The provincial education office is about to put out a tender for robot benches in its technical colleges, and I want us in it. They need a six-axis small industrial arm that students can program for pick-and-place work, and that the college technician can keep running with hex keys. We'd build about 200 a year. Mid-range price: cheaper than a factory robot, but it mustn't feel like a toy.

It has to carry 3 kg, gripper included, with the load's centre up to 50 mm in front of the tool face. Reach is 618 mm from the shoulder axis to the wrist centre. I want 0.1 mm repeatability, 200°/s on the three big axes, 280°/s on the three wrist axes, and at least 280° of swing round the base. The control cabinet is separate and already specified: 230 V, six axes, 1,250 W of motors in all. The benches have four M10 holes on a 160 mm square. Grippers bolt to an ISO 9409-1-31.5-4-M5 face and need 24 V and eight signals close to the wrist. Two people must be able to lift the arm onto the bench, so stay under 35 kg.

These are classrooms: dry, a bit dusty, with hands everywhere. No cables hanging outside the arm. If the power drops, the arm stays where it is, and after the summer holidays it still knows its position. As for us, we're a small machine builder. We can't pay for steel dies for big metal parts at this volume, and our lathes hold 0.02 mm at best between faces that should run true.

# The design

## What 3 kg at full stretch asks of each joint

The worst case is the arm stretched level. The load is then 618 + 82 + 50 = 750 mm from the shoulder, so it alone asks 29.4 N × 0.75 m = 22 N m. With the links, I estimate 66 N m at J2.

| Joint | Holding, N m | Gear rated / peak, N m | Motor × ratio, N m | Brake × ratio, N m | Motor speed at full joint speed |
|---|---|---|---|---|---|
| J1 | none, vertical axis | 67 / 157 | 1.27 × 100 = 127 | 130 | 250°/s: 4,170 rpm |
| J2 | about 66 | 67 / 157 | 127 | 130 | 4,170 |
| J3 | about 28 | 40 / 82 | 0.64 × 100 = 64 | 130 | 4,170 |
| J4 | about 4.5 | 22 / 43 | 0.32 × 80 = 26 | 26 | 320°/s: 4,270 |
| J5 | about 4.5 | 7.8 / 23 | 26 | 26 | 4,270 |
| J6 | near zero, load on axis | 5.4 / 18 | 0.16 × 50 = 8 | 16 | 420°/s: 3,500 |

The motors run to 5,000 rpm. Torques through the gears are before losses. At peak current, three times the rated, J2's motor could give 381 N m, so each drive has to be limited to its gear's peak. J2 decides the design: every gram beyond the shoulder counts.

A repeatability of 0.1 mm at 700 mm is 0.008°. A planetary gear with 3 arcminutes of play could give 0.6 mm at J1, where no weight takes the play up, so all six joints get strain wave gears. Belts go on the motor side, where the gear divides their error by 80 or 100.

## The leads decide where the motors go

Nothing may hang outside, so the harness runs through the joints.

- **J1.** A motor under the gear would need no belt, but it blocks the centre, and the leads would have to loop round a swinging turret. I stand the motor 65 mm aside and use a hollow gear. A tube of 23 mm bore passes the 18 mm bundle.
- **J2.** A second motor at 65 mm centres would reach at least 65 + 30 = 95 mm from the axis, while the turret's barrel has a 74 mm radius. The J2 motor therefore lies on the axis and drives its gear directly. The leads leave on the other side and cross to the arm in a free bow under the cover.
- **J3.** The motor weighs 1.18 kg. On the elbow axis it would add 1.18 × 9.81 × 0.155 = 1.8 N m at J2, which takes 66 past 67. It sits 155 mm back towards the shoulder and drives by belt.
- **J4.** The forearm line is 72 mm off the elbow axis. In line, the J4 motor, 42 mm from the J4 axis, would run into the elbow barrel of 52.5 mm radius. Offset, it lies above the barrel, and the leads pass through the hollow gear.
- **J5 and J6.** The wrist tilts in a fork, with the gear in one cheek and a hollow stub for the leads in the other. J6's motor sits inside the wrist.

The links are 290 mm, then 320 mm with the 72 mm offset: 290 + √(320² + 72²) = 618 mm.

## An arm with two sides

The upper arm has a gear side with a box on it, and a separate support cheek. The cheek must come off, because the elbow goes in between. It carries a 100 × 116 mm bearing on a spigot of the turret, and the elbow's second bearing on a hollow stub. Four M6 screws and two dowels hold it. If the elbow is blocked, J2's peak torque pushes on it with 157 / 0.29 = 540 N, or about 270 N a side, against bearings rated at 9.4 and 11.4 kN.

Stresses are low where I've worked them out. The elbow's neck is 91 mm outside and 80 inside behind its gear, a section modulus of 29,800 mm³, so J3's peak of 82 N m gives 3 MPa there. With the arm upright, those 540 N act 602 mm above the bench and pull with about 540 × 0.602 / 0.16 / 2 = 1,020 N on each of two M10 bolts. Casting practice, not strength, sets the 5 mm walls. The fork's 7 mm cheeks, bent sideways, have still to be worked out.

## Pieces at 200 a year

Motors and gears weigh 12 kg, which leaves 23 kg for the rest. Iron at the same walls would weigh 2.7 times as much as aluminium. Die casting needs the dies we can't pay for, and milling these hollow links from solid wastes most of the block. Sand casting suits both shape and volume.

| Pieces | Material | Process | What it asks of the shape |
|---|---|---|---|
| Base, rear box, swing plate, turret, upper arm, cheek, elbow, forearm, wrist | A356 | sand cast, milled | draft, 2 mm of stock on milled faces, openings for cores |
| Covers, wrist cap | ABS | injection moulded, painted | 2.5 mm walls, draft |
| Motor plates | 6061-T6 | laser cut, pilot bored | slots for belt tension |
| Gear housings, stubs, J5 input cover, seal ring | 6061-T6 | turned | seats reached from the ends |
| Gear pulleys | 6061-T6 | turned, teeth milled | gaps open to a small end mill |
| Tool flange, J5 pulley shaft | C45 | turned, the shaft's teeth milled | |
| J6 clamp ring | 42CrMo4 | turned | |
| J4 stop block | C45 | milled | |
| Floor plate, connector panel | 5052-H32 | laser cut | flat |
| Throat plate | DC01 | laser cut | flat |
| Shims, flexspline washers, labels | stainless 304 | laser cut | flat |
| Cable tubes | acetal | turned | |
| Cable guide | PA12 | powder printed | |
| J4 stop pads | TPU | injection moulded | |
| Encoder battery board | FR4 | etched, assembled | |

Bought: servo motors with brakes and multi-turn encoders, gears, bearings, belts, motor pulleys, seals and connectors.

## Keeping the gears true

J1 to J4 use gear units with their own crossed roller output bearings. J2's wave generator rides on the motor shaft, so the turret's gear seat and motor pilot are bored in one set-up, within 0.024 mm. J5 and J6 use bare gear sets to keep the wrist small. Their turned seats lie within 0.02 mm, the lathe's limit. Oldham hubs take up what is left, and the screws are tightened while the wave generator turns, so that the parts centre themselves.

## Ends of travel

J1's lug meets a sleeved screw at 166°. Rubber buffers stop J2 and J3 about 1° past their travel, and a steel finger stops J4 at 162°. At J5 the wrist's front ring meets the plate in the fork's throat at about 130°. J6 has no hard stop, since none of the arm's own leads crosses it. A gripper's cable does, so the controller must limit J6's ±400° to what that cable allows.

## Assembly and service

The build runs upwards: base with J1's drive, swing plate, turret with J2's, upper arm, elbow, cheek and stub, forearm, wrist. The harness follows and the covers close last. Each joint is zeroed with a 4 mm pin or a mark.

The J3 and J5 belts come off once a cover is removed and the motor slackened. J1's and J4's loop round the leads, so that half of the harness must come out first. It parts at a plug in the cheek. The encoders' back-up cell sits behind the rear panel.

## Check against the brief

| Target | Verdict |
|---|---|
| 3 kg, centre 50 mm out | To be tested: J2 holds about 66 of 67 N m, the thinnest margin in the arm, and acceleration comes on top. Before release this sum needs weighed links, which must get lighter if it passes 67 |
| 618 mm reach | Met: 618 mm |
| 0.1 mm repeatability | To be tested |
| 200 and 280°/s | To be tested: geared for 250, and 320 or more, but even at 200 and 280°/s J1 to J5 run above their motors' rated 3,000 rpm, so the motors' load over a working cycle must be worked out first |
| 280° base swing | Met: 330° |
| 230 V, 1,250 W | Met: 400 + 400 + 200 + 100 + 100 + 50 W |
| Bench and tool faces | Met: four 11 mm holes on 160 mm; ISO 9409-1-31.5-4-M5 |
| 24 V and eight signals | Met: ten contacts, 104 mm behind the wrist centre |
| Under 35 kg | 25 kg estimated; to be weighed |
| No outside cables | Met for the arm's own leads; a gripper's cable runs outside from its socket on the forearm. Question to the buyer: is that allowed? |
| Holds when power drops | Met at rest, by calculation: every brake exceeds its joint's load; stopping from speed is to be tested, but first calculated: the brakes of J3 and J5 can pass their gears' peaks (130 over 82 N m, 26 over 23), and may have to be weaker |
| Remembers position | Not shown for a whole summer: a 3.6 V back-up cell is planned, but its capacity has to be set against the six encoders' standby current; its life is to be tested |
| Service with hex keys | Partly met: J1 and J4 belts are slow jobs, and a J5 flexspline is reamed to its wrist, so that repair comes back to us. Question to the buyer: may this one repair be ours, or should we price a spare wrist with J5 shims to choose from and a whole J5 gear set, its flexspline already reamed to that wrist? The model doesn't include these spares yet. |
| Dusty room | To be tested: the covers have no gaskets, and need them if dust gets in |
| Hands nearby | Missed by the arm alone: it can't feel contact, so the bench needs a guard whose switch cuts the drives. The model has no guard: its size and its distance from the arm have still to be worked out, from the reach with a gripper and the travel while stopping |
| Mid-range price | Not costed, which must be done before we bid; the cover moulds weigh on it at this volume |

Other weak spots:

- The stops are meant for jogging and released brakes, but their strength isn't shown: J2, let go upright, brings up to 66 × (1 − cos 110°) = 89 J to two buffers, which may have to grow. After a full-speed overrun, stop and gear need inspection.
- At J2 the worst-case centring errors may add up to about 0.06 mm at the Oldham hub; the gear's maker has to say if it takes that.
- The lead bow at J2 has only a few millimetres to spare at the ends of travel (155 against 151), so its length needs a tolerance.
- Thin walls of the elbow housing and rear box may show small voids, so the first castings get checked there.

design.py (build123d, millimetres) builds the pieces and their assembly, and ends with product, the parts list, where each made piece names the folder of its shop programs. Its other words: bodies: what moves as one, the first standing still; joins: how the copies of a body hold; joints: a tree, each at 0 in the pose drawn; couples: gears, screws, belts and cables; cables: drawn only; order: each copy with the way it comes from, and how far; show: about six seconds of the product at work; stands: false if it is held, hung or bolted down; mounted: what a wall, door or bench holds; yearly: how many are made in a year; spec: the ratings, loads, sizes and flows of such a product; drives: what moves each axis; tools: tool points with their payload; tolerances: datums, sizes and fits that matter, by piece. Part 1 of 5:

FILE: design.py
"""Six-axis bench robot arm: 3 kg payload, 618 mm reach to the wrist centre."""

import functools
import math
from collections import namedtuple

from build123d import *


# ---------------------------------------------------------------- axes
SHOULDER_HEIGHT = 312  # floor to J2
ARM_LENGTH = 290  # J2 to J3
ELBOW_OFFSET = 72  # J3 to the J4 line
FOREARM_LENGTH = 320  # along the J4 line to J5
WRIST_LENGTH = 82  # J5 to the tool face
POSE = {"J1": -12.5, "J2": 31, "J3": 0, "J4": 10, "J5": 32, "J6": 0}  # from the zero marks: arm upright, forearm level
TRAVEL = {"J1": (-165, 165), "J2": (-110, 110), "J3": (-70, 110), "J4": (-160, 160), "J5": (-120, 120), "J6": (-400, 400)}

# Each link's frame. From the upper arm on, X runs along the link and Z along J2, toward the driven side.
BASE = Location()
TURRET = Rot(0, 0, POSE["J1"])
J2_AXIS = Location(Plane((0, 0, SHOULDER_HEIGHT), (0, 0, 1), (0, 1, 0)))
ARM = TURRET * J2_AXIS * Rot(0, 0, POSE["J2"])
ELBOW = ARM * Pos(ARM_LENGTH, 0, 0) * Rot(0, 0, POSE["J3"] - 90)
FOREARM = ELBOW * Pos(FOREARM_LENGTH, ELBOW_OFFSET, 0) * Rot(POSE["J4"], 0, 0)
WRIST = FOREARM * Rot(0, 0, POSE["J5"])
TOOL = WRIST * Rot(POSE["J6"], 0, 0)

# ---------------------------------------------------------------- shop sizes
WALL = 5  # castings
STOCK = 2  # left on cast faces for machining
DRAFT = math.tan(math.radians(1.1))
PRINT = 16  # how far a core reaches out of its casting
COVER_WALL = 2.5  # moulded covers
LEAD = 0.5  # lead-in chamfers
FIT = 0.03  # comes off each made spigot
GEAR_FIT = 0.01  # the same where it centres a part of a strain wave set
ANODISE = 0.025  # what hard anodising adds to a diameter
COATED_FIT, COATED_GEAR_FIT = 2 * ANODISE, GEAR_FIT + ANODISE
PRESS, LIGHT_PRESS = 0.03, 0.015  # come off the seats of large and small bearings: N7
SQUEEZE = 0.3  # how far a seal is drawn into what it presses on
SHIM_T = 0.5  # the middle of each set of shims
CORD, GROOVE = 1.5, (2, 1.15)  # O-rings round a motor's pilot; their groove's width and depth
ZERO_PIN = 4  # each link has a hole that lines up with the next one's at zero, for a setting pin
PITCH = {3: 0.5, 4: 0.7, 5: 0.8, 6: 1, 10: 1.5, 20: 1.5}
CLEAR = {3: 3.4, 4: 4.5, 5: 5.5, 6: 6.6, 10: 11}  # ISO 273
SINK = {3: 6.5, 4: 8, 5: 10, 6: 11}  # room for a cap screw's head
HEAD = {3: (5.5, 2.5), 4: (7, 3), 5: (8.5, 4), 6: (10, 5), 10: (16, 8)}  # ISO 4762 head and key

# ---------------------------------------------------------------- bought drive parts
# Strain wave units, hollow but for J2's. The flange seats on z = 0; the output face is "out" above it, the input end "back" below.
Unit = namedtuple("Unit", "od flange pcd n screw body depth out back bore shaft out_d out_pcd out_n out_screw in_d in_pcd")
SIZE_25 = Unit(115, 9, 102, 12, 4, 90, 27.5, 21, 33.5, 29, 35, 76, 57, 12, 4, 42, 35.5)
SIZE_20 = Unit(95, 8, 84, 12, 3, 74, 25.5, 19, 31.5, 21, 26, 62, 46, 8, 4, 34, 27.5)
SIZE_17 = Unit(84, 7, 74, 12, 3, 64, 28.5, 20, 35.5, 19, 24, 54, 40, 12, 3, 32, 25.5)
SHORT_25 = SIZE_25._replace(depth=14, back=18, bore=14, shaft=26)  # J2: its wave generator rides on the motor's shaft by an Oldham hub
OUT_PROUD, REGISTER, HUB_WALL = 3, 2, 8  # the output stands out of its unit, and enters the next link's hub
# Size 14 cup set: circular spline, flexspline and wave generator. The wave generator goes in with its Oldham hub first.
SPLINE_D, SPLINE_W, SPLINE_PCD, TEETH_D = 50, 6, 44, 35.6
CUP_DEPTH, CUP_BOSS, CUP_BORE, CUP_PCD, CUP_FLOOR = 18.5, 23, 11, 17, 3
CUP_PIN, CUP_PIN_L, CUP_PIN_PCD = 3, 8, 18.5  # two dowels between its six M4 screws
WAVE_HUB, WAVE_HUB_L, WAVE_BORE, WAVE_FLAT = 14.6, 6.5, 6, 0.5
# AC servo motors: IEC 60 and 40 flanges. The flange seats on z = 0 and the shaft points up. A keyed shaft (DIN 6885) has a thread in its end.
# Both plugs stand on the encoder: on its side, or on its end face. J2's go on from behind.
Motor = namedtuple("Motor", "frame corner flange pilot pcd screws shaft shaft_l stator brake encoder rotor_d rotor_l plug key end_thread plugs_on_end")
MOTOR_400 = Motor(60, 78, 6.5, 50, 70, 4, 14, 30, 70, 30, 22, 32, 40, 8, 5, 5, False)
MOTOR_200 = MOTOR_400._replace(stator=52, rotor_l=22, plugs_on_end=True)
MOTOR_100 = Motor(40, 54, 5, 30, 46, 2, 8, 25, 50, 28, 18, 20, 26, 5, 0, 0, True)
SHORT_100 = MOTOR_100._replace(shaft_l=22)  # J5: its shaft ends inside the pulley, clear of the cover
MOTOR_50 = MOTOR_100._replace(shaft_l=20, stator=39, rotor_l=14, key=3, end_thread=3, plugs_on_end=False)
PILOT_L = 3
# HTD belts, all 1:1: pitch, width, teeth of each pulley, centre distance, and from the pitch line to the belt's land and back.
# The gaps of the pulleys (JB/T 7512) and the belt's teeth: radius or half width, depth, and the radius at the land.
Belt = namedtuple("Belt", "pitch width teeth centres land back gap tooth")
Tooth = namedtuple("Tooth", "r deep corner")
J1_BELT = Belt(5, 9, 32, 65, 0.57, 1.2, Tooth(1.56, 2.16, 0.5), Tooth(1.52, 2.06, 0.43))
J3_BELT = J1_BELT._replace(centres=155)
J4_BELT = Belt(3, 6, 40, 42, 0.38, 0.8, Tooth(0.91, 1.28, 0.3), Tooth(0.89, 1.22, 0.26))
J5_BELT = J4_BELT._replace(teeth=30, centres=105)
FLANK = 7  # degrees by which each side of a gap opens
PULLEY_HUB_L, PULLEY_RIM = 7, 1
Tie = namedtuple("Tie", "width thickness head_l head_w head_h")  # nylon cable ties
TIE, SMALL_TIE, EYE_R, EYE_T = Tie(3.6, 1.2, 6.4, 6.2, 4.6), Tie(2.5, 1, 5, 4.7, 3.6), 4.4, 1.8  # some have a screw eye
BUNDLE = {"J1": 18, "J2": 15.5, "J3": 14, "J4": 12, "J5": 8.5}  # the leads that pass each joint, drawn tight
Ring = namedtuple("Ring", "bore od width")
J2_BEARING, J3_BEARING, J5_BEARING, J6_BEARING = Ring(100, 116, 8), Ring(60, 78, 10), Ring(40, 52, 7), Ring(25, 41, 8)
PLATE_WASHER, SPRING_WASHER = Ring(4.3, 12, 1), Ring(4.3, 9, 0.5)
TURRET_POST, GUIDE_SPACER, FORE_SPACER, WRIST_POST = Ring(4.3, 8, 20), Ring(4.3, 8, 10), Ring(4.3, 8, 5), Ring(3.2, 6, 20)
BEARING_685, BEARING_686, FLANGE_SEAL, INPUT_SEAL = Ring(5, 11, 5), Ring(6, 13, 3.5), Ring(40, 50, 4), Ring(7, 11, 2)
DOWEL_D, DOWEL_L = 6, 16


# ---------------------------------------------------------------- places: a place's Z points out of the metal
def top(z, x=0, y=0):
    return Pos(x, y, z)


def under(z, x=0, y=0):
    return Pos(x, y, z) * Rot(180, 0, 0)


def facing(origin, way, across=(0, 1, 0)):
    return Location(Plane(origin, across, way))


def plus_x(x, y=0, z=0):
    return facing((x, y, z), (1, 0, 0))


def minus_x(x, y=0, z=0):
    return facing((x, y, z), (-1, 0, 0))


def polar(r, angle):
    return r * math.cos(math.radians(angle)), r * math.sin(math.radians(angle))


def circle_of(at, pcd, count, start=0):
    return [at * Pos(*polar(pcd / 2, start + 360 * k / count)) for k in range(count)]


def spots(at, points):
    return [at * Pos(x, y) for x, y in points]


def pairs(*points):
    return [(x, side * y) for x, y in points for side in (1, -1)]


def raised(places, by):
    return [place * Pos(0, 0, by) for place in places]


def flange_holes(at, unit):
    return circle_of(at, unit.pcd, unit.n, 15)


def output_holes(at, unit):
    return circle_of(at, unit.out_pcd, unit.out_n)


def motor_holes(at, motor):
    return circle_of(at, motor.pcd, motor.screws, 45)


def tied(bundle):
    """Where a bundle's middle lies from the screw of its tie: along X and above the seat."""
    return bundle / 2 + TIE.head_h + EYE_R, bundle / 2 + (TIE.thickness + TIE.head_l) / 2


# ---------------------------------------------------------------- outlines and skins
def around(circles, z=0, inset=0):
    """The outline that runs anticlockwise round circles (x, y, r) on their tangents. A negative r is a hollow."""
    circles = [(x, y, r - inset) for x, y, r in circles]
    normals = [math.atan2(b[1] - a[1], b[0] - a[0]) - math.acos((a[2] - b[2]) / math.dist(a[:2], b[:2])) for a, b in zip(circles, circles[1:] + circles[:1])]
    point = lambda c, t: Vector(c[0] + c[2] * math.cos(t), c[1] + c[2] * math.sin(t), z)
    edges = []
    for k, c in enumerate(circles):
        start, end = normals[k - 1], normals[k]
        sweep = (end - start) % math.tau if c[2] > 0 else -((start - end) % math.tau)
        edges.append(Edge.make_three_point_arc(point(c, start), point(c, start + sweep / 2), point(c, end)))
        edges.append(Edge.make_line(point(c, end), point(circles[(k + 1) % len(circles)], end)))
    return Wire(edges)


def cornered(corners, z=0, inset=0):
    """The outline through corners (x, y, radius), anticlockwise. inset: one size, or one for the side after each corner."""
    count = len(corners)
    insets = inset if isinstance(inset, list) else [inset] * count
    ways = [(Vector(corners[(k + 1) % count][:2]) - Vector(corners[k][:2])).normalized() for k in range(count)]
    circles = []
    for k, (x, y, r) in enumerate(corners):
        a, b = ways[k - 1], ways[k]
        turn, mean = a.cross(b).Z, (insets[k - 1] + insets[k]) / 2
        r = max(r - mean, min(r, 2)) if turn > 0 else -max(r + mean, min(r, 2))
        centre = Vector(x, y) + (b * (insets[k - 1] + r) - a * (insets[k] + r)) / turn
        circles.append((centre.X, centre.Y, r))
    return around(circles, z)


def oblong(x0, x1, y0, y1, r):
    return [(x0, y0, r), (x1, y0, r), (x1, y1, r), (x0, y1, r)]


def symmetric(*corners):
    """Corners on the side y > 0, from +x to -x, and the same mirrored."""
    return [*corners, *[(x, -y, r) for x, y, r in corners[::-1]]]


def arc_slot(r, width, half_angle):
    """The outline of a curved slot or bar with round ends, anticlockwise; it reaches half_angle to each side of +X."""
    outer, inner = r + width / 2, r - width / 2
    tip = lambda side: Vector(polar(r, side * half_angle)) + Vector(polar(width / 2, side * (half_angle + 90)))
    arcs = [(polar(outer, -half_angle), (outer, 0), polar(outer, half_angle)), (polar(outer, half_angle), tip(1), polar(inner, half_angle)),
            (polar(inner, half_angle), (inner, 0), polar(inner, -half_angle)), (polar(inner, -half_angle), tip(-1), polar(outer, -half_angle))]
    return Wire([Edge.make_three_point_arc(*points) for points in arcs])


def lofted(*runs):
    """One solid from runs of outlines. Each run is a smooth band, and starts where the one before it ends."""
    faces = [Face(runs[0][0]), Face(runs[-1][-1])]
    for run in runs:
        faces += Shell.make_loft(run, ruled=len(run) == 2).faces()
    solid = Solid(Shell(faces))
    return solid.fix()


def drafted(outline, shape, z0, z1, inset=0, edge=0, slope=DRAFT):
    """A prism that narrows from z0 to z1, where its edge may be rounded."""
    solid = Solid.make_loft([outline(shape, z0, inset), outline(shape, z1, inset + slope * abs(z1 - z0))], ruled=True)
    return solid.fillet(edge, solid.faces().sort_by(Axis.Z)[-1 if z1 > z0 else 0].edges()) if edge else solid


def two_way(corners, half, slope=DRAFT, outline=cornered):
    """A prism about z = 0, with draft both ways."""
    return lofted(*[[outline(corners, z, slope * abs(z)) for z in run] for run in ((-half, 0), (0, half))])


def pillow(corners, edges, straight, half, inset=0):
    """A body about z = 0: drafted up to straight, then curving in by edges (a size for each side) to flat faces at half."""
    level = lambda z, f: cornered(corners, z, [inset + DRAFT * abs(z) + f * e for e in edges])
    curve = [(straight + (half - straight) * s, s**2.2) for s in (0, 0.3, 0.58, 0.81, 1)]
    low, high = [level(-z, f) for z, f in curve[::-1]], [level(z, f) for z, f in curve]
    return lofted(low, [low[-1], level(0, 0)], [level(0, 0), high[0]], high)


def turned(profile, at=Location()):
    """A solid of revolution from corners (r, z)."""
    section = Face(Wire.make_polygon([(r, 0, z) for r, z in profile]))
    return Solid.revolve(section, 360, Axis.Z).moved(at)


def boss(d, height, at, sunk=1):
    """A drafted round boss, d across at its top."""
    return turned([(0, -sunk), (d / 2 + 2 * DRAFT * (height + sunk), -sunk), (d / 2, height), (0, height)], at)


def block(x0, x1, y0, y1, z0, z1):
    return Solid.make_box(x1 - x0, y1 - y0, z1 - z0, Plane((x0, y0, z0)))


def oval(a, b, n, angle):
    """The radius of a full oval with half axes a and b; n = 2 is an ellipse."""
    c, s = polar(1, angle)
    return (abs(c / a) ** n + abs(s / b) ** n) ** (-1 / n)


def hoop(point, steps=36):
    """A closed curve of two splines through point(angle), which meet at 0 and 180 degrees."""
    return Wire([Edge.make_spline([point(start + 180 * k / steps) for k in range(steps + 1)], parameters=list(range(steps + 1))) for start in (0, 180)])


# ---------------------------------------------------------------- machined features
Cut = namedtuple("Cut", "kind places d depth above lead inner corners", defaults=(0, 0, STOCK + 1, 0, 0, None))
POINT = 0.3  # a 118 degree drill's point, in diameters


def faced(at, above=STOCK + 4, reach=900):
    """All that stands above the place's plane is milled off."""
    return Cut("face", [at], reach, 0, above)


def spot_faced(at, d, inner=0, above=STOCK + 1, depth=0):
    return Cut("pocket", [at], d, depth, above, 0, inner)


def recessed(at, corners, above):
    return Cut("recess", [at], above=above, corners=corners)


def grooved(at, r, width, half_angle, depth):
    return Cut("groove", [at], width, depth, 0.2, corners=(r, width, half_angle))


def bored(at, d, depth, lead=LEAD):
    """A seat, H7."""
    return Cut("bore", [at], d, depth, 0.2, lead)


def drilled(places, d, depth, above=STOCK + 1):
    return Cut("drill", places, d, depth, above)


def reamed(places, d, depth):
    return Cut("ream", places, d, depth, 0.2, LEAD)


def zero_hole(at, depth):
    return Cut("ream", [at], ZERO_PIN, depth, 0.2)


def o_ring_groove(at, motor):
    return spot_faced(at, motor.pilot + 2 * GROOVE[0], above=0.2, depth=GROOVE[1])


def tapped(places, d, depth, above=0.2):
    return Cut("tap", places, d, depth, above)


def sunk(places, d, above):
    """A counterbore whose floor is the place."""
    return Cut("sink", places, d, 0, above)


def cutter(cut):
    r = cut.d / 2
    if cut.kind == "recess":
        return Solid.extrude(Face(cornered(cut.corners)), (0, 0, cut.above))
    if cut.kind == "groove":
        return Solid.extrude(Face(arc_slot(*cut.corners)), (0, 0, cut.depth + cut.above)).moved(top(-cut.depth))
    if cut.kind == "spigot":
        return turned([(r - cut.lead, cut.above), (r + 6, cut.above), (r + 6, -cut.depth), (r, -cut.depth), (r, -cut.lead), (r - cut.lead, 0)])
    mouth = [(cut.inner / 2, cut.above), *([(r + cut.lead, cut.above), (r + cut.lead, 0), (r, -cut.lead)] if cut.lead else [(r, cut.above)]), (r, -cut.depth)]
    if cut.kind in ("tap", "ream"):
        core, run_out = (cut.d - PITCH[cut.d], 2 * PITCH[cut.d]) if cut.kind == "tap" else (cut.d - 0.2, 1)
        return turned([*mouth, (core / 2, -cut.depth), (core / 2, -cut.depth - run_out), (0, -cut.depth - run_out - POINT * core)])
    return turned([*mouth, (cut.inner / 2, -cut.depth - POINT * cut.d * (cut.kind == "drill"))])


def machine(cuts):
    """Takes the named features off the part that is being built."""
    for cut in cuts.values():
        tool = cutter(cut)
        add([tool.moved(place) for place in cut.places], mode=Mode.SUBTRACT, clean=False)


def section_of(profile):
    """The half section (r, z) of a turned piece, for revolve."""
    return Face(Wire.make_polygon([(r, 0, z) for r, z in profile]))


def broken(profile, size=LEAD):
    """A half section whose corners marked (r, z, True) are chamfered."""
    out = []
    for k, p in enumerate(profile):
        near = [(Vector(q[:2]) - Vector(p[:2])).normalized() * size for q in (profile[k - 1], profile[(k + 1) % len(profile)])]
        out += [(p[0] + v.X, p[1] + v.Y) for v in near] if len(p) > 2 else [p]
    return out


C = True  # marks a chamfered corner


# ================================================================ base
FOOT, FOOT_HEIGHT, FOOT_HOLES = 190, 13, 160
BASE_R, DECK, DECK_WALL = 97.5, 170, WALL  # the radius at the foot, with its draft
BOX_END, BOX_HALF, BOX_BOTTOM, BOX_TOP, BOX_BLEND = 141, 61.5, 5, 160, 40
J1_SEAT, J1_BOSS = 184, 122
J1_UNIT = top(J1_SEAT)
J1_MOTOR = top(127, J1_BELT.centres)
PLATE_T = 6  # motor plates
PLATE_60_SLOTS, PLATE_40_SLOTS = pairs((-20, 44), (20, 44)), pairs((0, 31))
J1_POSTS = spots(J1_MOTOR * under(PLATE_T), PLATE_60_SLOTS)
FLOOR_OPENING = symmetric((101, 52.5, 8), (60, 54, 20), (14, 71, 30), (-44, 66, 30), (-73, 24, 30))
FLOOR_RECESS, FLOOR_RECESS_DEPTH, FLOOR_PLATE_T = symmetric((106, 55, 10), (24, 84, 40), (-52, 78, 40), (-86, 28, 40)), 4.5, 2
FLOOR_SCREWS = pairs((-65, 47), (40, 69))
BOX_MIDDLE, BOX_WINDOW, BOX_FLANGE = 82, oblong(-37, 37, -60, 60, 8), 10
BOX_SCREWS = pairs((-45, 42), (45, 42))
J1_STOP_R = 80
J1_STOP, STOP_SLEEVE, STOP_THREAD = top(DECK + 2, J1_STOP_R), Ring(15.5, 24, 10), 12  # the head of an M10 screw in a soft sleeve, met at 166 degrees
J1_ZERO_R = 104
BUFFER_D, BUFFER_H, BUFFER_STUD = 15, 8, 6
BOX_SILL, EARTH_AT = 16, (-22, -50)  # the earth screw stands in a sill of the window
BASE_TIE = facing((0, -60, 83), (0, 0, -1))  # holds the harness before it twists with J1


def base_plan():
    end, blend = BOX_END + STOCK + 3, BOX_HALF + BOX_BLEND
    x = math.sqrt((BASE_R + BOX_BLEND + 0.05) ** 2 - blend**2)
    return [(0, 0, BASE_R), (x, -blend, -BOX_BLEND), (end - 12, 12 - BOX_HALF, 12), (end - 12, BOX_HALF - 12, 12), (x, blend, -BOX_BLEND)]


def base_wall(inset, z):
    return inset + DRAFT * (z - FOOT_HEIGHT)


def drum(inset, z0, z1, edge):
    """The base's round wall between two heights, with its top edge rounded."""
    wall = turned([(0, z0), (BASE_R - base_wall(inset, z0), z0), (BASE_R - base_wall(inset, z1), z1), (0, z1)])
    return wall.fillet(edge, wall.faces().sort_by(Axis.Z)[-1].edges())


@functools.cache
def base_skin():
    with BuildPart() as skin:
        add(drafted(around, base_plan(), FOOT_HEIGHT, BOX_TOP))
        add(drafted(around, base_plan(), FOOT_HEIGHT, BOX_BOTTOM))
        add(drum(0, BOX_TOP, DECK, 1.5))
        add(drafted(cornered, oblong(-FOOT / 2, FOOT / 2, -FOOT / 2, FOOT / 2, 4), FOOT_HEIGHT, -STOCK))
        add(drafted(cornered, oblong(80, 111, -BOX_HALF + 1, BOX_HALF - 1, 8), FOOT_HEIGHT - 1, -STOCK))  # carries the floor plate
        add(boss(J1_BOSS, J1_SEAT + STOCK - DECK, top(DECK)))
        add(boss(STOP_SLEEVE.od + 2, 2 + STOCK, top(DECK, J1_STOP_R)))
    return skin.part


@functools.cache
def base_room():
    roof, cast_bore = BOX_TOP - WALL, SIZE_25.body / 2 - STOCK
    with BuildPart() as room:
        add(drafted(around, base_plan(), FOOT_HEIGHT, roof, WALL))
        add(drum(WALL, roof, DECK - DECK_WALL, 3))
        add(block(BOX_END - BOX_FLANGE, BOX_END + 20, -80, 80, 0, DECK), mode=Mode.SUBTRACT)
        for post in J1_POSTS:
            add(boss(12, DECK - J1_MOTOR.position.Z - PLATE_T + STOCK, under(DECK, post.position.X, post.position.Y)), mode=Mode.SUBTRACT)
        add(boss(12, DECK - BASE_TIE.position.Z + STOCK, under(DECK, *tuple(BASE_TIE.position)[:2])), mode=Mode.SUBTRACT)
        add(boss(STOP_SLEEVE.od - 2, STOP_THREAD - 2, under(DECK, J1_STOP_R)), mode=Mode.SUBTRACT)
        add(boss(12, 2 * WALL, under(BOX_TOP, J1_ZERO_R)), mode=Mode.SUBTRACT)
        add(drafted(cornered, FLOOR_OPENING, FOOT_HEIGHT + 1, -STOCK - PRINT, -0.3))
        add(turned([(0, roof), (cast_bore + 8, roof), (cast_bore + 8, DECK - DECK_WALL + 1), (cast_bore, DECK + 2), (cast_bore - 1, J1_SEAT + STOCK + PRINT), (0, J1_SEAT + STOCK + PRINT)]))
        add(Solid.extrude(Face(cornered([(x, y + BOX_SILL * (y < 0), r) for x, y, r in BOX_WINDOW])), (0, 0, 30)).moved(plus_x(BOX_END - BOX_FLANGE - 2, 0, BOX_MIDDLE)))
    return room.part


BOX_FACE = plus_x(BOX_END, 0, BOX_MIDDLE)
EARTH = BOX_FACE * Pos(*EARTH_AT) * Rot(0, 0, 90)
BASE_CUTS = {
    "foot": faced(under(0)),
    "floor plate recess": recessed(under(FLOOR_RECESS_DEPTH), FLOOR_RECESS, FLOOR_RECESS_DEPTH + 1),
    "floor plate threads": tapped(spots(under(FLOOR_RECESS_DEPTH), FLOOR_SCREWS), 4, 10.5),
    "motor posts": sunk(J1_POSTS, 16, STOCK + 1),
    "motor plate threads": tapped(J1_POSTS, 4, 11),
    "bolt holes": drilled(circle_of(under(0), FOOT_HOLES * math.sqrt(2), 4, 45), CLEAR[10], FOOT_HEIGHT + 1),
    "dowel holes": reamed(spots(under(0), pairs((-84, 58))), 6, 8),
    "reducer face": spot_faced(J1_UNIT, J1_BOSS + 6),
    "reducer seat": bored(J1_UNIT, SIZE_25.body, J1_SEAT - DECK + 2),
    "reducer threads": tapped(flange_holes(J1_UNIT, SIZE_25), 4, 9),
    "stop seat": spot_faced(J1_STOP, STOP_SLEEVE.od + 4),
    "stop thread": tapped([J1_STOP], 10, STOP_THREAD + 3),
    "zero hole": zero_hole(top(BOX_TOP, J1_ZERO_R), 5),
    "tie post": sunk([BASE_TIE], 14, STOCK + 1),
    "tie thread": tapped([BASE_TIE], 4, 10),
    "box face": faced(BOX_FACE, 8),
    "box threads": tapped(spots(BOX_FACE, BOX_SCREWS), 5, 12),
    "earth thread": tapped([EARTH], 4, BOX_FLANGE + 1.5),
}


def make_base():
    with BuildPart() as base:
        add(base_skin())
        add(base_room(), mode=Mode.SUBTRACT)
        machine(BASE_CUTS)
    return base.part


# The rear box is built along Z from the base's face, with X across and Y upward.
REAR_LENGTH, REAR_HALF, REAR_HEIGHT, REAR_BEVEL, REAR_WALL, REAR_FLANGE = 70, 60, 149, 10, 4, 7
REAR_TOP, HUMP_LENGTH = 66.5, 30  # a bevelled hump stands on the flat top, next to the base
REAR_FOOT = [(-REAR_HALF, REAR_BEVEL - REAR_HEIGHT / 2, 3), (REAR_BEVEL - REAR_HALF, -REAR_HEIGHT / 2, 3), (REAR_HALF - REAR_BEVEL, -REAR_HEIGHT / 2, 3), (REAR_HALF, REAR_BEVEL - REAR_HEIGHT / 2, 3)]
REAR_OUTLINE = [(REAR_HALF, REAR_TOP, 3), (-REAR_HALF, REAR_TOP, 3), *REAR_FOOT]
HUMP = [(REAR_HALF - 4, REAR_TOP - 12, 3), (REAR_HALF - 4, REAR_TOP + 2, 3), (REAR_HALF - REAR_BEVEL, REAR_HEIGHT / 2, 5), (REAR_BEVEL - REAR_HALF, REAR_HEIGHT / 2, 5), (4 - REAR_HALF, REAR_TOP + 2, 3), (4 - REAR_HALF, REAR_TOP - 12, 3)]
HUMP_PAD, HUMP_PAD_LENGTH = oblong(10, 34, REAR_HEIGHT / 2 - 3, REAR_HEIGHT / 2 + 2.5, 1.5), 20  # a low pad on its far side
REAR_WINDOW = oblong(-52, 52, -58, 52, 6)
PANEL_SCREWS, PANEL_T = [(x, y) for x in (-38, 38) for y in (58, -64)], 4


@functools.cache
def rear_box_skin():
    with BuildPart() as skin:
        add(drafted(cornered, REAR_OUTLINE, -STOCK, REAR_LENGTH + STOCK))
        add(drafted(cornered, HUMP, -STOCK, HUMP_LENGTH, edge=1.5))
        add(drafted(cornered, HUMP_PAD, -STOCK, HUMP_PAD_LENGTH))
    return skin.part


@functools.cache
def rear_box_room():
    with BuildPart() as room:
        add(drafted(cornered, REAR_OUTLINE, REAR_FLANGE, REAR_LENGTH - REAR_FLANGE, REAR_WALL + 0.3, edge=2))
        add(drafted(cornered, oblong(-46, 46, REAR_TOP - 16, REAR_HEIGHT / 2 - REAR_WALL - 0.3, 4), REAR_FLANGE, HUMP_LENGTH - REAR_WALL, edge=2))
        add(drafted(cornered, BOX_WINDOW, REAR_FLANGE + 1, -STOCK - PRINT))
        add(drafted(cornered, REAR_WINDOW, REAR_LENGTH - REAR_FLANGE - 3, REAR_LENGTH + STOCK + PRINT))
    return room.part


REAR_SEATS = spots(top(REAR_FLANGE - STOCK), BOX_SCREWS)
REAR_BOX_CUTS = {
    "front face": faced(under(0)),
    "screw holes": drilled(spots(under(0), BOX_SCREWS), CLEAR[5], REAR_FLANGE + 1),
    "rear face": faced(top(REAR_LENGTH)),
    "screw seats": sunk(REAR_SEATS, SINK[5], 3),
    "panel threads": tapped(spots(top(REAR_LENGTH), PANEL_SCREWS), 4, 9),
}


def make_rear_box():
    with BuildPart() as box:
        add(rear_box_skin())
        add(rear_box_room(), mode=Mode.SUBTRACT)
        machine(REAR_BOX_CUTS)
    return box.part


# ================================================================ swing plate and turret
DISC_R, DISC_BOTTOM, DISC_VALLEY, DISC_LAND = 116, 176, 199, 207
LAND_HALF, LAND_FADE, DISC_PCD, DISC_SCREW_ANGLE = 19, 12, 208, 15  # degrees of a land and of its slope
SWING_D, SWING_UNDER, SWING_TOP = 222, 183, 191
SWING_PILOT = SWING_D - 5 * FIT  # its play takes up the error in the place of the dowel
J1_OUT = J1_SEAT + SIZE_25.out
STOP_LUG, STOP_PAD = oblong(-J1_STOP_R - 11, -J1_STOP_R + 11, -7, 7, 3), (30, 195)  # the web over it is thickened: half width and top
TURRET_DOWEL, TIE_POST_R = (0, DISC_PCD / 2), 17.5
NECK = (69, 58, 3.2)  # half length, half width and fullness
BARREL_R, BARREL_HALF = 74, 60
J2_SEAT, J2_MOTOR_FACE, J2_MOTOR_WALL = 66, 42, 8
# The support cheek turns on a spigot of the turret, so nothing moves round the motor and the leads beside it
SPIGOT_D, SPIGOT_BORE, SPIGOT_END, J2_ZERO_R = J2_BEARING.bore - 0.04, 88, 73, 66.5
J2_SPIGOT = J2_AXIS * under(-SPIGOT_END)
GUIDE_SCREWS = pairs((-12, 42))  # a guide across the spigot's end holds the leads near the axis
GUIDE_POSTS = spots(J2_SPIGOT, GUIDE_SCREWS)
J2_UNIT = J2_AXIS * top(J2_SEAT)
J2_MOTOR = J2_AXIS * top(J2_MOTOR_FACE) * Rot(0, 0, -90)
J2_MOUTH = J2_AXIS * under(-BARREL_HALF)
# From rim to neck: share of the way out to the rim, height in a valley, share of the lands' rise, and rise before and behind the neck.
FLARE = [(1, 195.5, 1, 0), (0.985, 198, 1, 0), (0.93, 199.5, 0.95, 0), (0.79, 201.5, 0.8, 1), (0.6, 204.5, 0.5, 3.5), (0.4, 208.5, 0.15, 6), (0.22, 214, 0, 7), (0.08, 222, 0, 7), (0.015, 233, 0, 5), (0, 247, 0, 0)]
SCALE_PAD = [(-111, DISC_LAND - 3), (-111, DISC_LAND), (-97, DISC_LAND + 6.5), (-62, DISC_LAND + 7.5), (-62, DISC_LAND - 3)]  # y, z
SCALE_L, SCALE_W, NAME_L, NAME_W, NAME_SCREWS, LABEL_T = 32, 12, 37, 13, pairs((0, 13.5)), 1
NAME_FACE = facing((0, 1.8 - DISC_R, 199), (0, -1, 0), (0, 0, 1))


def disc_screws(at):
    return [place for side in (1, -1) for place in circle_of(at, DISC_PCD, 4, side * DISC_SCREW_ANGLE)]


def land(angle):
    t = min(max((LAND_HALF + LAND_FADE - abs((angle + 45) % 90 - 45)) / LAND_FADE, 0), 1)
    return (DISC_LAND - DISC_VALLEY) * t * t * (3 - 2 * t)


def flare_hoop(share, z, rise=0, swell=0):
    def point(angle):
        neck = oval(*NECK, angle) * (1 - 0.02 * abs(math.sin(math.radians(angle))))
        return Vector(*polar(neck + share * (DISC_R - neck), angle), z + rise * land(angle) + swell * math.cos(math.radians(angle)) ** 2)

    return hoop(point, 48)


def oval_hoop(a, b, n, z):
    return hoop(lambda angle: Vector(*polar(oval(a, b, n, angle), angle), z), 18)


def stop_lug():
    return drafted(cornered, STOP_LUG, SWING_UNDER + 2, DECK + 4, slope=2 * DRAFT)


@functools.cache
def swing_plate_skin():
    r, low, hub = SWING_D / 2 + STOCK, SWING_UNDER - STOCK, J1_OUT + HUB_WALL + STOCK
    with BuildPart() as skin:
        add(turned([(0, low), (r, low), (r - 0.3, SWING_TOP + STOCK), (97, SWING_TOP + STOCK), (93, SWING_TOP - 2), (73, SWING_TOP - 2), (68, 191), (61, 204), (47, 210.5), (41, hub), (0, hub)]))
        add(turned([(60, SWING_TOP - 4), (91.5, SWING_TOP - 4), (90, STOP_PAD[1]), (60, STOP_PAD[1])]) & drafted(cornered, oblong(-100, -40, -STOP_PAD[0], STOP_PAD[0], 3), SWING_TOP - 5, STOP_PAD[1] + 1, slope=0.2))
        add(stop_lug())
    return skin.part


@functools.cache
def swing_plate_room():
    low, hub = SWING_UNDER - STOCK, J1_OUT - REGISTER - STOCK
    with BuildPart() as room:
        add(turned([(0, low - PRINT), (95, low - PRINT), (96, low), (92, SWING_UNDER + 1), (68, SWING_UNDER + 1), (63, 187), (57, 200), (48, J1_OUT - 1), (44, hub), (0, hub)]))
        add(stop_lug(), mode=Mode.SUBTRACT)
    return room.part


SWING_HUB = top(J1_OUT + HUB_WALL)
TUBE_FLANGE_T, J1_TUBE, J4_TUBE = 2, (23, 27, 46), (14, 17, 33)  # bore, outside and flange of the cable tubes
TURRET_TIE = SWING_HUB * Pos(TIE_POST_R, 0)  # a post holds the harness after its twist with J1
SWING_PLATE_CUTS = {
    "rim underside": spot_faced(under(SWING_UNDER), SWING_D + 12, 184),
    "pilot": Cut("spigot", [under(SWING_UNDER)], SWING_PILOT, SWING_TOP - SWING_UNDER + STOCK + 0.5, 1, LEAD),
    "hub underside": spot_faced(under(J1_OUT - REGISTER), 95),
    "output register": bored(under(J1_OUT - REGISTER), SIZE_25.out_d, REGISTER),
    "tube recess": spot_faced(under(J1_OUT + TUBE_FLANGE_T + 0.1), J1_TUBE[2] + 0.3, above=TUBE_FLANGE_T + 1),
    "cable hole": spot_faced(under(J1_OUT), J1_TUBE[0] + 3, depth=HUB_WALL + STOCK + 0.5),
    "output screw holes": drilled(output_holes(under(J1_OUT), SIZE_25), CLEAR[4], HUB_WALL + STOCK),
    "hub face": faced(SWING_HUB),
    "rim face": spot_faced(top(SWING_TOP), SWING_D + 12, 184),
    "turret threads": tapped(disc_screws(top(SWING_TOP)), 5, 10),
    "dowel hole": reamed([top(SWING_TOP, *TURRET_DOWEL)], DOWEL_D, SWING_TOP - SWING_UNDER + 1),
    "zero hole": zero_hole(top(SWING_TOP, J1_ZERO_R), SWING_TOP - SWING_UNDER + 1),
    "tie post thread": tapped([TURRET_TIE], 4, HUB_WALL - TUBE_FLANGE_T + 1.5),
}


def make_swing_plate():
    with BuildPart() as plate:
        add(swing_plate_skin())
        add(swing_plate_room(), mode=Mode.SUBTRACT)
        machine(SWING_PLATE_CUTS)
    return plate.part


@functools.cache
def turret_skin():
    flare = [flare_hoop(*row) for row in FLARE]
    end, r, tip, spigot = BARREL_HALF + STOCK, BARREL_R - 1.5, SPIGOT_END + STOCK, J2_BEARING.bore / 2 + STOCK
    barrel = [(0, -tip), (spigot, -tip), (spigot + 0.4, -end), (r - 7, -end), (r - 2, 2 - end), (r, 7 - end), (BARREL_R, 0), (r, BARREL_HALF - 5), (r - 1.5, BARREL_HALF - 1.5), (r - 5, BARREL_HALF), (60, BARREL_HALF), (59.5, J2_SEAT + STOCK), (0, J2_SEAT + STOCK)]
    pad = Solid.make_loft([Wire.make_polygon([(side * (SCALE_L / 2 + 2 + (y + 111) * 0.06), y, z) for y, z in SCALE_PAD]) for side in (1, -1)], ruled=True)
    with BuildPart() as skin:
        add(lofted([flare_hoop(1, DISC_BOTTOM - STOCK - 3), flare[0]], flare, [flare[-1], flare_hoop(0, SHOULDER_HEIGHT - 14)]))
        add(turned(barrel, J2_AXIS), clean=False)
        add(pad, clean=False)
        add(two_way(oblong(DISC_BOTTOM - STOCK - 2.3 - SHOULDER_HEIGHT, 100, -140, 140, 3), DISC_R + 4).moved(J2_AXIS), mode=Mode.INTERSECT, clean=False)  # draft on the skirt's edge
    return skin.part


@functools.cache
def turret_room():
    skirt, wall, seat, mouth = SWING_D / 2 - STOCK, J2_MOTOR_FACE - STOCK, SIZE_25.body / 2 - STOCK, SPIGOT_BORE / 2
    dome = [oval_hoop(*row) for row in [(96, 96, 2, 197), (89, 82, 2.15, 204), (77, 64, 2.4, 212), (67, 54, 2.8, 223), (63.5, 50, 3.1, 237), (63, 49.5, 3.1, 253)]]
    inside, out = BARREL_R - WALL - 1, J2_SEAT + STOCK + PRINT
    barrel = [(0, -SPIGOT_END - STOCK - PRINT), (mouth - 0.7, -SPIGOT_END - STOCK - PRINT), (mouth, -57), (mouth + 4, -53), (inside - 6, -53), (inside, -46), (inside + 0.8, 0), (inside, 51), (inside - 3, 54), (60, 54), (57, 51), (53, 51), (50.5, 48),
              (50, wall + 3), (47, wall), (MOTOR_400.pilot / 2 - STOCK, wall), (MOTOR_400.pilot / 2 - STOCK, J2_MOTOR_FACE + J2_MOTOR_WALL), (seat, J2_MOTOR_FACE + J2_MOTOR_WALL), (seat - 1, out), (0, out)]
    with BuildPart() as room:
        add(lofted([oval_hoop(97, 97, 2, SWING_TOP - 4), dome[0]], dome, [dome[-1], oval_hoop(62, 49.5, 3.1, 285)]))
        add(turned([(0, wall - 0.5), (46, wall - 0.5), (54, wall + 5), (54, 60), (0, 60)], J2_AXIS), mode=Mode.SUBTRACT, clean=False)
        add(turned([(0, DISC_BOTTOM - PRINT - 8), (skirt, DISC_BOTTOM - PRINT - 4), (skirt, SWING_TOP - STOCK - 2), (skirt - 2, SWING_TOP - STOCK), (0, SWING_TOP - STOCK)]), clean=False)
        add(turned(barrel, J2_AXIS), clean=False)
        add([boss(11, 22, post * top(STOCK - 22), 0) for post in GUIDE_POSTS], mode=Mode.SUBTRACT, clean=False)
    return room.part


DISC_SEATS = disc_screws(top(SWING_TOP + 8))
TURRET_CUTS = {
    "skirt": spot_faced(under(DISC_BOTTOM), 2 * DISC_R + 14, SWING_D - 18, STOCK + 3),
    "swing plate seat": bored(under(DISC_BOTTOM), SWING_D, SWING_TOP - DISC_BOTTOM),
    "disc screw holes": drilled(disc_screws(under(SWING_TOP)), CLEAR[5], 9, 0.2),
    "dowel hole": reamed([under(SWING_TOP, *TURRET_DOWEL)], DOWEL_D, DOWEL_L / 2 + 1),
    "J1 zero hole": zero_hole(under(SWING_TOP, J1_ZERO_R), 21),
    "disc screw seats": sunk(DISC_SEATS, SINK[5], 15),
    "reducer face": spot_faced(J2_UNIT, 126),
    "reducer seat": bored(J2_UNIT, SHORT_25.body, SHORT_25.depth + 1),
    "motor pilot": bored(J2_AXIS * top(J2_MOTOR_FACE + J2_MOTOR_WALL + 1), MOTOR_400.pilot, J2_MOTOR_WALL + STOCK + 2, 0),
    "reducer threads": tapped(flange_holes(J2_UNIT, SHORT_25), 4, 9),
    "motor threads": tapped(motor_holes(J2_AXIS * top(J2_MOTOR_FACE + J2_MOTOR_WALL), MOTOR_400), 4, J2_MOTOR_WALL + STOCK + 1.5, 1),
    "spigot face": spot_faced(J2_SPIGOT, SPIGOT_D + 8, 68),
    "spigot": Cut("spigot", [J2_SPIGOT], SPIGOT_D, SPIGOT_END - BARREL_HALF, 0.2, 1),
    "mouth": spot_faced(J2_MOUTH, 2 * BARREL_R, SPIGOT_D + 4),
    "guide threads": tapped(GUIDE_POSTS, 4, 10.5),
    "J2 zero hole": zero_hole(J2_MOUTH * Pos(-J2_ZERO_R, 0), 5),
    "motor face": recessed(J2_AXIS * under(J2_MOTOR_FACE), oblong(-32, 32, -32, 32, 10.5), STOCK + 1),
    "O-ring groove": o_ring_groove(J2_AXIS * under(J2_MOTOR_FACE), MOTOR_400),
    "name plate flat": spot_faced(NAME_FACE, 64, above=2.5),
    "name plate threads": tapped(spots(NAME_FACE, NAME_SCREWS), 3, 6),
}


def make_turret():
    with BuildPart() as turret:
        add(turret_skin())
        add(turret_room(), mode=Mode.SUBTRACT, clean=False)
        machine(TURRET_CUTS)
    return turret.part


# ================================================================ upper arm
SHOULDER_R, ARM_END_R, ARM_END, WAIST = 79, 53.5, ARM_LENGTH + 3, (114, 217.5, 160)
ARM_OUTLINE = [(0, 0, SHOULDER_R), (WAIST[0], -WAIST[1], -WAIST[2]), (ARM_END, 0, ARM_END_R), (WAIST[0], WAIST[1], -WAIST[2])]
ARM_INSIDE, ARM_WEB, ARM_RIM, ARM_OUTSIDE = 62, 67, 86, 106  # distances from the middle plane
ARM_COVER_SCREWS, ARM_COVER_SEAT, ARM_COVER_STEP = pairs((38.5, 57), (264.5, 40)), 8, 0.5
# The box between the two sides. It stands back from turret, elbow and forearm, so that its buffers stop them first
BRIDGE_HALF = 50
BRIDGE = [(95, 36, 10), (95, -34, 10), (107, -44.5, 8), (138, -BRIDGE_HALF, 10), (166, -BRIDGE_HALF, 6), (176, -55, 5), (198, -47, 4), (198, -18, 4), (181.5, 4, 6), (175.5, 25, 20), (159, BRIDGE_HALF, 5), (109, BRIDGE_HALF, 8)]
BRIDGE_SCREWS, BRIDGE_DOWELS, BRIDGE_FLANGE = pairs((115, 36.5), (150, 40)), pairs((132, 38.5)), 14
J2_OUT = J2_SEAT + SIZE_25.out
J3_UNIT = under(ARM_INSIDE, ARM_LENGTH)
J3_BOSS_D = 103  # carries the reducer's threads, and runs into the rim round the arm's end
J3_MOTOR = top(70, ARM_LENGTH - J3_BELT.centres)
J3_PAD_BOSS_D, J3_PAD_BOSS_H = 10, 7  # closes the one thread of the motor plate that lies over the bridge's wall
J3_WINDOW = oblong(J3_MOTOR.position.X - 32.5, J3_MOTOR.position.X + 32.5, -32, 32, 6)
ARM_COVER_GATE = (185, 42)  # a post inside the cover takes the mould's gate
ARM_DOME = [(0, 0), (0.6, 5), (3, 10.5), (7.5, 14.8), (13, 17.2), (19, 18.6), (25, 19.4), (31, 19.9), (37, 20.3)]  # inset and height of the cover's crown
ARM_DOME_INSIDE = [(2.4, -1), (3.1, 4.5), (5.1, 9.2), (8.9, 12.7), (13.8, 14.8), (19.4, 16.1), (25.2, 16.8), (31.1, 17.2), (37, 17.5)]


def side_tray(side, parting, web=ARM_WEB):
    """One side of the upper arm: a web with a rim, and the bosses of the cover's screws."""
    rim = side * (ARM_RIM + STOCK)
    with BuildPart() as tray:
        add(drafted(around, ARM_OUTLINE, side * parting, rim))
        add(drafted(around, ARM_OUTLINE, rim + side, side * web, WALL, edge=3, slope=1.5 * DRAFT), mode=Mode.SUBTRACT)
        add([boss(11, ARM_RIM + STOCK - ARM_WEB, (top if side > 0 else under)(side * ARM_WEB, x, y)) for x, y in ARM_COVER_SCREWS])
    return tray.part


def bridge(z0, z1, inset=0):
    return drafted(cornered, BRIDGE, z0, z1, inset)


def buffer_pair(side, along):
    """Two buffers on the bridge's side after this corner, so far along it."""
    a, b = Vector(BRIDGE[side][:2]), Vector(BRIDGE[(side + 1) % len(BRIDGE)][:2])
    run = (b - a).normalized()
    out = run.rotate(Axis.Z, -90)
    return [facing(a + run * along - out * DRAFT * (ARM_INSIDE + 1 - z) + (0, 0, z), out - (0, 0, DRAFT), run) for z in (9, -9)]


@functools.cache
def upper_arm_skin():
    parting, hub, x = ARM_INSIDE + 1, J2_OUT + HUB_WALL + STOCK, J3_MOTOR.position.X
    with BuildPart() as skin:
        add(side_tray(1, parting, parting + WALL))
        add(turned([(0, ARM_WEB - 1), (77, ARM_WEB - 1), (76.3, 83), (74, 85), (68, 85.3), (60, 85.6), (46, 92.5), (41, hub), (0, hub)]))  # the shoulder's bell
        add(boss(J3_BOSS_D, 8, top(ARM_WEB, ARM_LENGTH)))
        add(boss(SIZE_20.od + 2, 1 + STOCK, under(parting, ARM_LENGTH)))
        add(drafted(cornered, oblong(x - 37, x + 37, -53, 53, 6), ARM_WEB - 1, J3_MOTOR.position.Z + STOCK))
        add(bridge(parting, -ARM_INSIDE - STOCK))
        add(boss(J3_PAD_BOSS_D, J3_PAD_BOSS_H, under(parting, J3_PADS[1].position.X, J3_PADS[1].position.Y)))
    return skin.part

@functools.cache
def upper_arm_room():
    cast_bore, x = SIZE_20.body / 2 - STOCK, J3_MOTOR.position.X
    with BuildPart() as room:
        add(bridge(ARM_INSIDE, BRIDGE_FLANGE - ARM_INSIDE, WALL))
        add(drafted(cornered, J3_WINDOW, ARM_INSIDE - 2, ARM_RIM + STOCK + PRINT, -0.3))
        add(drafted(cornered, oblong(x - 28, x + 35, -30, 30, 16), BRIDGE_FLANGE - ARM_INSIDE + 1, -ARM_INSIDE - STOCK - PRINT))
        add(turned([(0, 47), (72, 47), (72.5, ARM_INSIDE + 1), (71.8, 76.5), (68.5, 80), (58, 81), (48, 86), (44, J2_OUT - REGISTER - STOCK), (0, J2_OUT - REGISTER - STOCK)]))  # under the bell
        add([boss(11, ARM_RIM + STOCK - 74, under(ARM_RIM + STOCK - 2, *at), 0) for at in ARM_COVER_SCREWS[:2]], mode=Mode.SUBTRACT)
        add(turned([(0, 44), (cast_bore - 0.6, 44), (cast_bore, ARM_INSIDE + 1), (cast_bore - 0.8, 92), (0, 92)], Pos(ARM_LENGTH, 0, 0)))
    return room.part


J2_HUB = top(J2_OUT + HUB_WALL)
# J2's meet the turret's disc and J3's the elbow housing, about 1 degree past each end of the travel
BUFFERS = [*buffer_pair(3, 9), *buffer_pair(10, 24), *buffer_pair(5, 12), *buffer_pair(7, 17)]
J3_PADS = spots(J3_MOTOR, PLATE_60_SLOTS)
UPPER_ARM_CUTS = {
    "bridge face": faced(under(-ARM_INSIDE)),
    "bridge threads": tapped(spots(under(-ARM_INSIDE), BRIDGE_SCREWS), 6, BRIDGE_FLANGE + 2),
    "dowel holes": reamed(spots(under(-ARM_INSIDE), BRIDGE_DOWELS), DOWEL_D, BRIDGE_FLANGE + 1),
    "hub underside": spot_faced(under(J2_OUT - REGISTER), 95),
    "output register": bored(under(J2_OUT - REGISTER), SIZE_25.out_d, REGISTER),
    "reducer face": spot_faced(J3_UNIT, SIZE_20.od + 6),
    "reducer seat": bored(J3_UNIT, SIZE_20.body, 15),
    "reducer threads": tapped(flange_holes(J3_UNIT, SIZE_20), 3, 9),
    "buffer threads": tapped(BUFFERS, 4, WALL + 2),
    "hub face": faced(J2_HUB),
    "rim": Cut("rim", [top(ARM_RIM)], 900, 0, STOCK + 1, 0, 121),
    "grease hole": tapped([J2_HUB], 6, HUB_WALL + 2),
    "output screw holes": drilled(output_holes(J2_HUB, SIZE_25), CLEAR[4], HUB_WALL + 1),
    "motor plate seat": recessed(J3_MOTOR, oblong(-39, 39, -51, 51, 6.5), ARM_RIM - J3_MOTOR.position.Z + 1),
    "motor plate threads": tapped(J3_PADS, 4, 9.5),
    "cover threads": tapped(spots(top(ARM_RIM), ARM_COVER_SCREWS), 4, 9),
}


def make_upper_arm():
    with BuildPart() as arm:
        add(upper_arm_skin())
        add(upper_arm_room(), mode=Mode.SUBTRACT)
        machine(UPPER_ARM_CUTS)
    return arm.part


STUB_SEAT, STUB_FLANGE_T, CHEEK_SEAT = 72, 5, 70
J2_RING, J3_STUB = under(-STUB_SEAT), under(-STUB_SEAT, ARM_LENGTH)
J3_STUB_FLANGE, J3_ZERO = (80, 71, 4), (45, 150)  # diameter, bolt circle and screws; radius and angle
# Rubber-lined P-clips hold the leads that cross J2 and J3; each is a little smaller than its bundle
Clip = namedtuple("Clip", "x seat d screw")
CLIPS = {"J2": Clip(122, 78, 15, 14.5), "J3": Clip(234, 75, 13, 14)}
CLIP_SEATS = {joint: under(-clip.seat, clip.x) * Rot(0, 0, 90) for joint, clip in CLIPS.items()}
CLIP_SCREWS = [CLIP_SEATS[joint] * Pos(clip.screw, 0) for joint, clip in CLIPS.items()]
JUNCTION, JUNCTION_SCREWS = under(-CHEEK_SEAT, 194), pairs((-8, 21))  # the harness parts here, between the clips


def stub_holes(at, flange):
    return circle_of(at, *flange[1:], 180 / flange[2])


@functools.cache
def cheek_skin():
    with BuildPart() as skin:
        add(side_tray(-1, ARM_INSIDE - STOCK))
        add(turned([(0, -1), (J2_BEARING.od / 2 + 7.5, -1), (J2_BEARING.od / 2 + 3.5, STUB_SEAT + STOCK - ARM_WEB), (0, STUB_SEAT + STOCK - ARM_WEB)], under(-ARM_WEB)))
        add(boss(J3_STUB_FLANGE[0] - 1, STUB_SEAT + STOCK - ARM_WEB, under(-ARM_WEB, ARM_LENGTH)))
        add([drafted(cornered, oblong(105, 159, y - 10, y + 10, 6), 1 - ARM_WEB, -CHEEK_SEAT - STOCK) for _, y in BRIDGE_DOWELS])
        add([drafted(cornered, oblong(clip.x - 7, clip.x + 7, -22, 12, 5), 1 - ARM_WEB, -clip.seat - STOCK, slope=2 * DRAFT) for clip in CLIPS.values()])
        add(drafted(cornered, oblong(-15, 0, -27, 27, 5), ARM_WEB - CHEEK_SEAT - 1, STOCK).moved(JUNCTION))
        for x, bore in ((0, J2_BEARING.od - 5), (ARM_LENGTH, J3_BEARING.bore)):
            add(boss(bore - 2 * STOCK - 1, 20, top(-STUB_SEAT - STOCK - 5, x), 0), mode=Mode.SUBTRACT)
        add(drafted(cornered, oblong(132, 170, -26, 26, 14), -ARM_WEB - 1, 3 - ARM_INSIDE, slope=2 * DRAFT), mode=Mode.SUBTRACT)  # way to the J3 motor's plugs
    return skin.part


CHEEK_SEATS = spots(under(-CHEEK_SEAT), BRIDGE_SCREWS)
CHEEK_CUTS = {
    "inner face": faced(top(-ARM_INSIDE)),
    "rim": faced(under(-ARM_RIM)),
    "J2 bearing face": spot_faced(J2_RING, J2_BEARING.od + 9),
    "J2 bearing seat": bored(J2_RING, J2_BEARING.od - PRESS, J2_BEARING.width),
    "J2 bearing shoulder": spot_faced(J2_RING, J2_BEARING.od - 5, above=0.2, depth=STUB_SEAT - ARM_INSIDE + 0.5),
    "J2 zero hole": zero_hole(top(-ARM_INSIDE, -J2_ZERO_R), WALL + 2),
    "J3 zero hole": zero_hole(top(-ARM_INSIDE, ARM_LENGTH) * Pos(*polar(*J3_ZERO)), WALL + 2),
    "scale index": drilled([minus_x(0.4 - SHOULDER_R, 0, 6 - ARM_RIM)], 2.5, 0.5, 0.2),  # faces the middle tick of the turret's scale
    "J3 stub face": spot_faced(J3_STUB, J3_STUB_FLANGE[0] + 1),
    "J3 stub seat": bored(J3_STUB, J3_BEARING.bore, STUB_SEAT - ARM_INSIDE + 0.5),
    "J3 stub threads": tapped(stub_holes(J3_STUB, J3_STUB_FLANGE), 4, 11.5),
    "screw seats": sunk(CHEEK_SEATS, SINK[6], 3),
    "screw holes": drilled(CHEEK_SEATS, CLEAR[6], 9),
    "dowel holes": reamed(spots(top(-ARM_INSIDE), BRIDGE_DOWELS), DOWEL_D, 11),
    "clip seats": Cut("recess", list(CLIP_SEATS.values()), above=STOCK + 1, corners=oblong(-15, 25, -9, 9, 6.5)),
    "plug seat": recessed(JUNCTION, oblong(-17, 2, -30, 30, 6.5), STOCK + 1),
    "plug threads": tapped(spots(JUNCTION, JUNCTION_SCREWS), 4, CHEEK_SEAT - ARM_INSIDE + 1.5),
    "clip threads": tapped(CLIP_SCREWS, 5, 8),
    "cover threads": tapped(spots(under(-ARM_RIM), ARM_COVER_SCREWS), 4, 9),
}


def make_support_cheek():
    with BuildPart() as cheek:
        add(cheek_skin())
        machine(CHEEK_CUTS)
    return cheek.part


def hanging_boss(d, height, place):
    """A cover's screw boss, d across where it ends on the place."""
    return boss(d, height, place * under(height), 0)


def screw_well(d, seat, place):
    """The room for a cap screw's head, with draft."""
    return boss(d, 40, place * under(seat + 40), 0)


def screw_pin(d, seat, place):
    return turned([(0, -1), (CLEAR[d] / 2 + 0.1, -1), (CLEAR[d] / 2, seat), (0, seat)], place)


def shell_of(outside, inside):
    with BuildPart() as cover:
        add(outside)
        add(inside, mode=Mode.SUBTRACT, clean=False)
    return cover.part


def cover_faces(outside, inside, screws, d, seat, boss_d, well_d):
    """What the two halves of a cover's mould form: the outside with the screws' wells, and the inside with their bosses and holes."""
    places = spots(top(0), screws)
    with BuildPart() as outer:
        add(outside)
        add([screw_well(well_d, seat, place) for place in places], mode=Mode.SUBTRACT, clean=False)
    with BuildPart() as inner:
        add(inside)
        add([hanging_boss(boss_d, 40, place) for place in places], mode=Mode.SUBTRACT, clean=False)
        add([screw_pin(d, seat, place) for place in places], clean=False)
    return outer.part, inner.part


def arm_cover_faces():
    crown = lambda rows: Solid.make_loft([around(ARM_OUTLINE, z, ARM_COVER_STEP + inset) for inset, z in rows])
    inside = crown(ARM_DOME_INSIDE) - hanging_boss(2.2, 22, top(0, *ARM_COVER_GATE))
    return cover_faces(crown(ARM_DOME).split(Plane.XY.offset(ARM_OUTSIDE - ARM_RIM), Keep.BOTTOM), inside, ARM_COVER_SCREWS, 4, ARM_COVER_SEAT, 12, SINK[4])


def make_arm_cover():
    return shell_of(*arm_cover_faces())


# ================================================================ elbow
ELBOW_HALF, ELBOW_STRAIGHT = 55, 34
ELBOW_OUTLINE = [(115, 21, 5), (125, 138, 8), (105, 153, 14), (-104, 147, 54), (-91, 32, 30), (-26, -30, 12), (22, -38, 12), (56, -6, 12), (56, 21, 5)]
ELBOW_EDGES = [9, 11, 13, 14, 10, 6, 6, 6, 25]
DRUM_R, DRUM_HALF = 52.5, 60
NECK_D, NECK_END, NECK_GAP, NECK_BORE = 91, 160, 3, SIZE_17.od + 1
SEAM_ANGLE, SEAM_AT, SEAM_END, BAND_W, BAND_T = 23.7, (13, 94.5), 118, 13, 2.5
SEAM = Pos(*SEAM_AT, 0) * Rot(0, 0, SEAM_ANGLE)  # X along the seam, Y toward the cover
SEAM_FACE = SEAM * Rot(-90, 0, 0)
BAND_SCREWS = [SEAM * face(side * ELBOW_HALF, x, -5) for face, side in ((top, 1), (under, -1)) for x in (-31, 34)]
LUG, LUG_HALF = [(57, -9, 13), (30, -2, 21)], 7
J3_OUT = ARM_INSIDE - SIZE_20.out
J4_SEAT = 148
J4_UNIT = plus_x(J4_SEAT, ELBOW_OFFSET)
J4_MOTOR = plus_x(91, ELBOW_OFFSET + J4_BELT.centres)
J4_POSTS = spots(minus_x(91 + PLATE_T, ELBOW_OFFSET + J4_BELT.centres), PLATE_40_SLOTS)
ELBOW_RUN, ELBOW_TIE_AT = 136.5, 45  # the leads run along the rear wall at this angle, and are tied so far from J3
ELBOW_TIE = Rot(0, 0, ELBOW_RUN) * facing((ELBOW_TIE_AT, tied(BUNDLE["J3"])[1], -tied(BUNDLE["J3"])[0]), (0, -1, 0), (0, 0, 1))
ZERO_NOTCH, J4_NOTCH_R = 3, NECK_D / 2 + 0.3  # J4's zero: two notches face each other under the neck


@functools.cache
def elbow_body(inset=0):
    return pillow(ELBOW_OUTLINE, ELBOW_EDGES, ELBOW_STRAIGHT - inset / 3, ELBOW_HALF - inset, inset)


@functools.cache
def elbow_skin():
    """The housing with its cover's shape still on it."""
    r, end, axis = NECK_D / 2, NECK_END + STOCK, plus_x(0, ELBOW_OFFSET)
    with BuildPart() as skin:
        add(elbow_body())
        add(turned([(0, -DRUM_HALF - STOCK), (DRUM_R - 1.3, -DRUM_HALF - STOCK), (DRUM_R, 0), (DRUM_R - 1.2, DRUM_HALF), (0, DRUM_HALF)]), clean=False)
        add(turned([(0, 100), (r + 1.5, 100), (r + 1.5, 118), (r, 124), (r, end), (0, end + 1.2)], axis), clean=False)
        add(two_way(LUG, LUG_HALF, 2 * DRAFT, around), clean=False)
        add(pillow(oblong(116, NECK_END - 1, 108, 127, 7), [4] * 4, 5, 10), clean=False)  # the boss on the neck
        add(turned([(0, 120), (7.5, 120), (7, 135), (5, 137.5), (0, 138)], facing((142, 0, 0), (0, 1, 0), (1, 0, 0))), clean=False)
        add(drafted(cornered, oblong(143, 156, 44, 62, 2), -30, -45, slope=2 * DRAFT), clean=False)  # the two pads on the neck
        add(drafted(cornered, oblong(149, 158, 32, 41, 2), -12, -38, slope=2 * DRAFT) & turned([(0, 140), (r + 1.5, 140), (r + 1.5, end), (0, end)], axis), clean=False)
    return skin.part
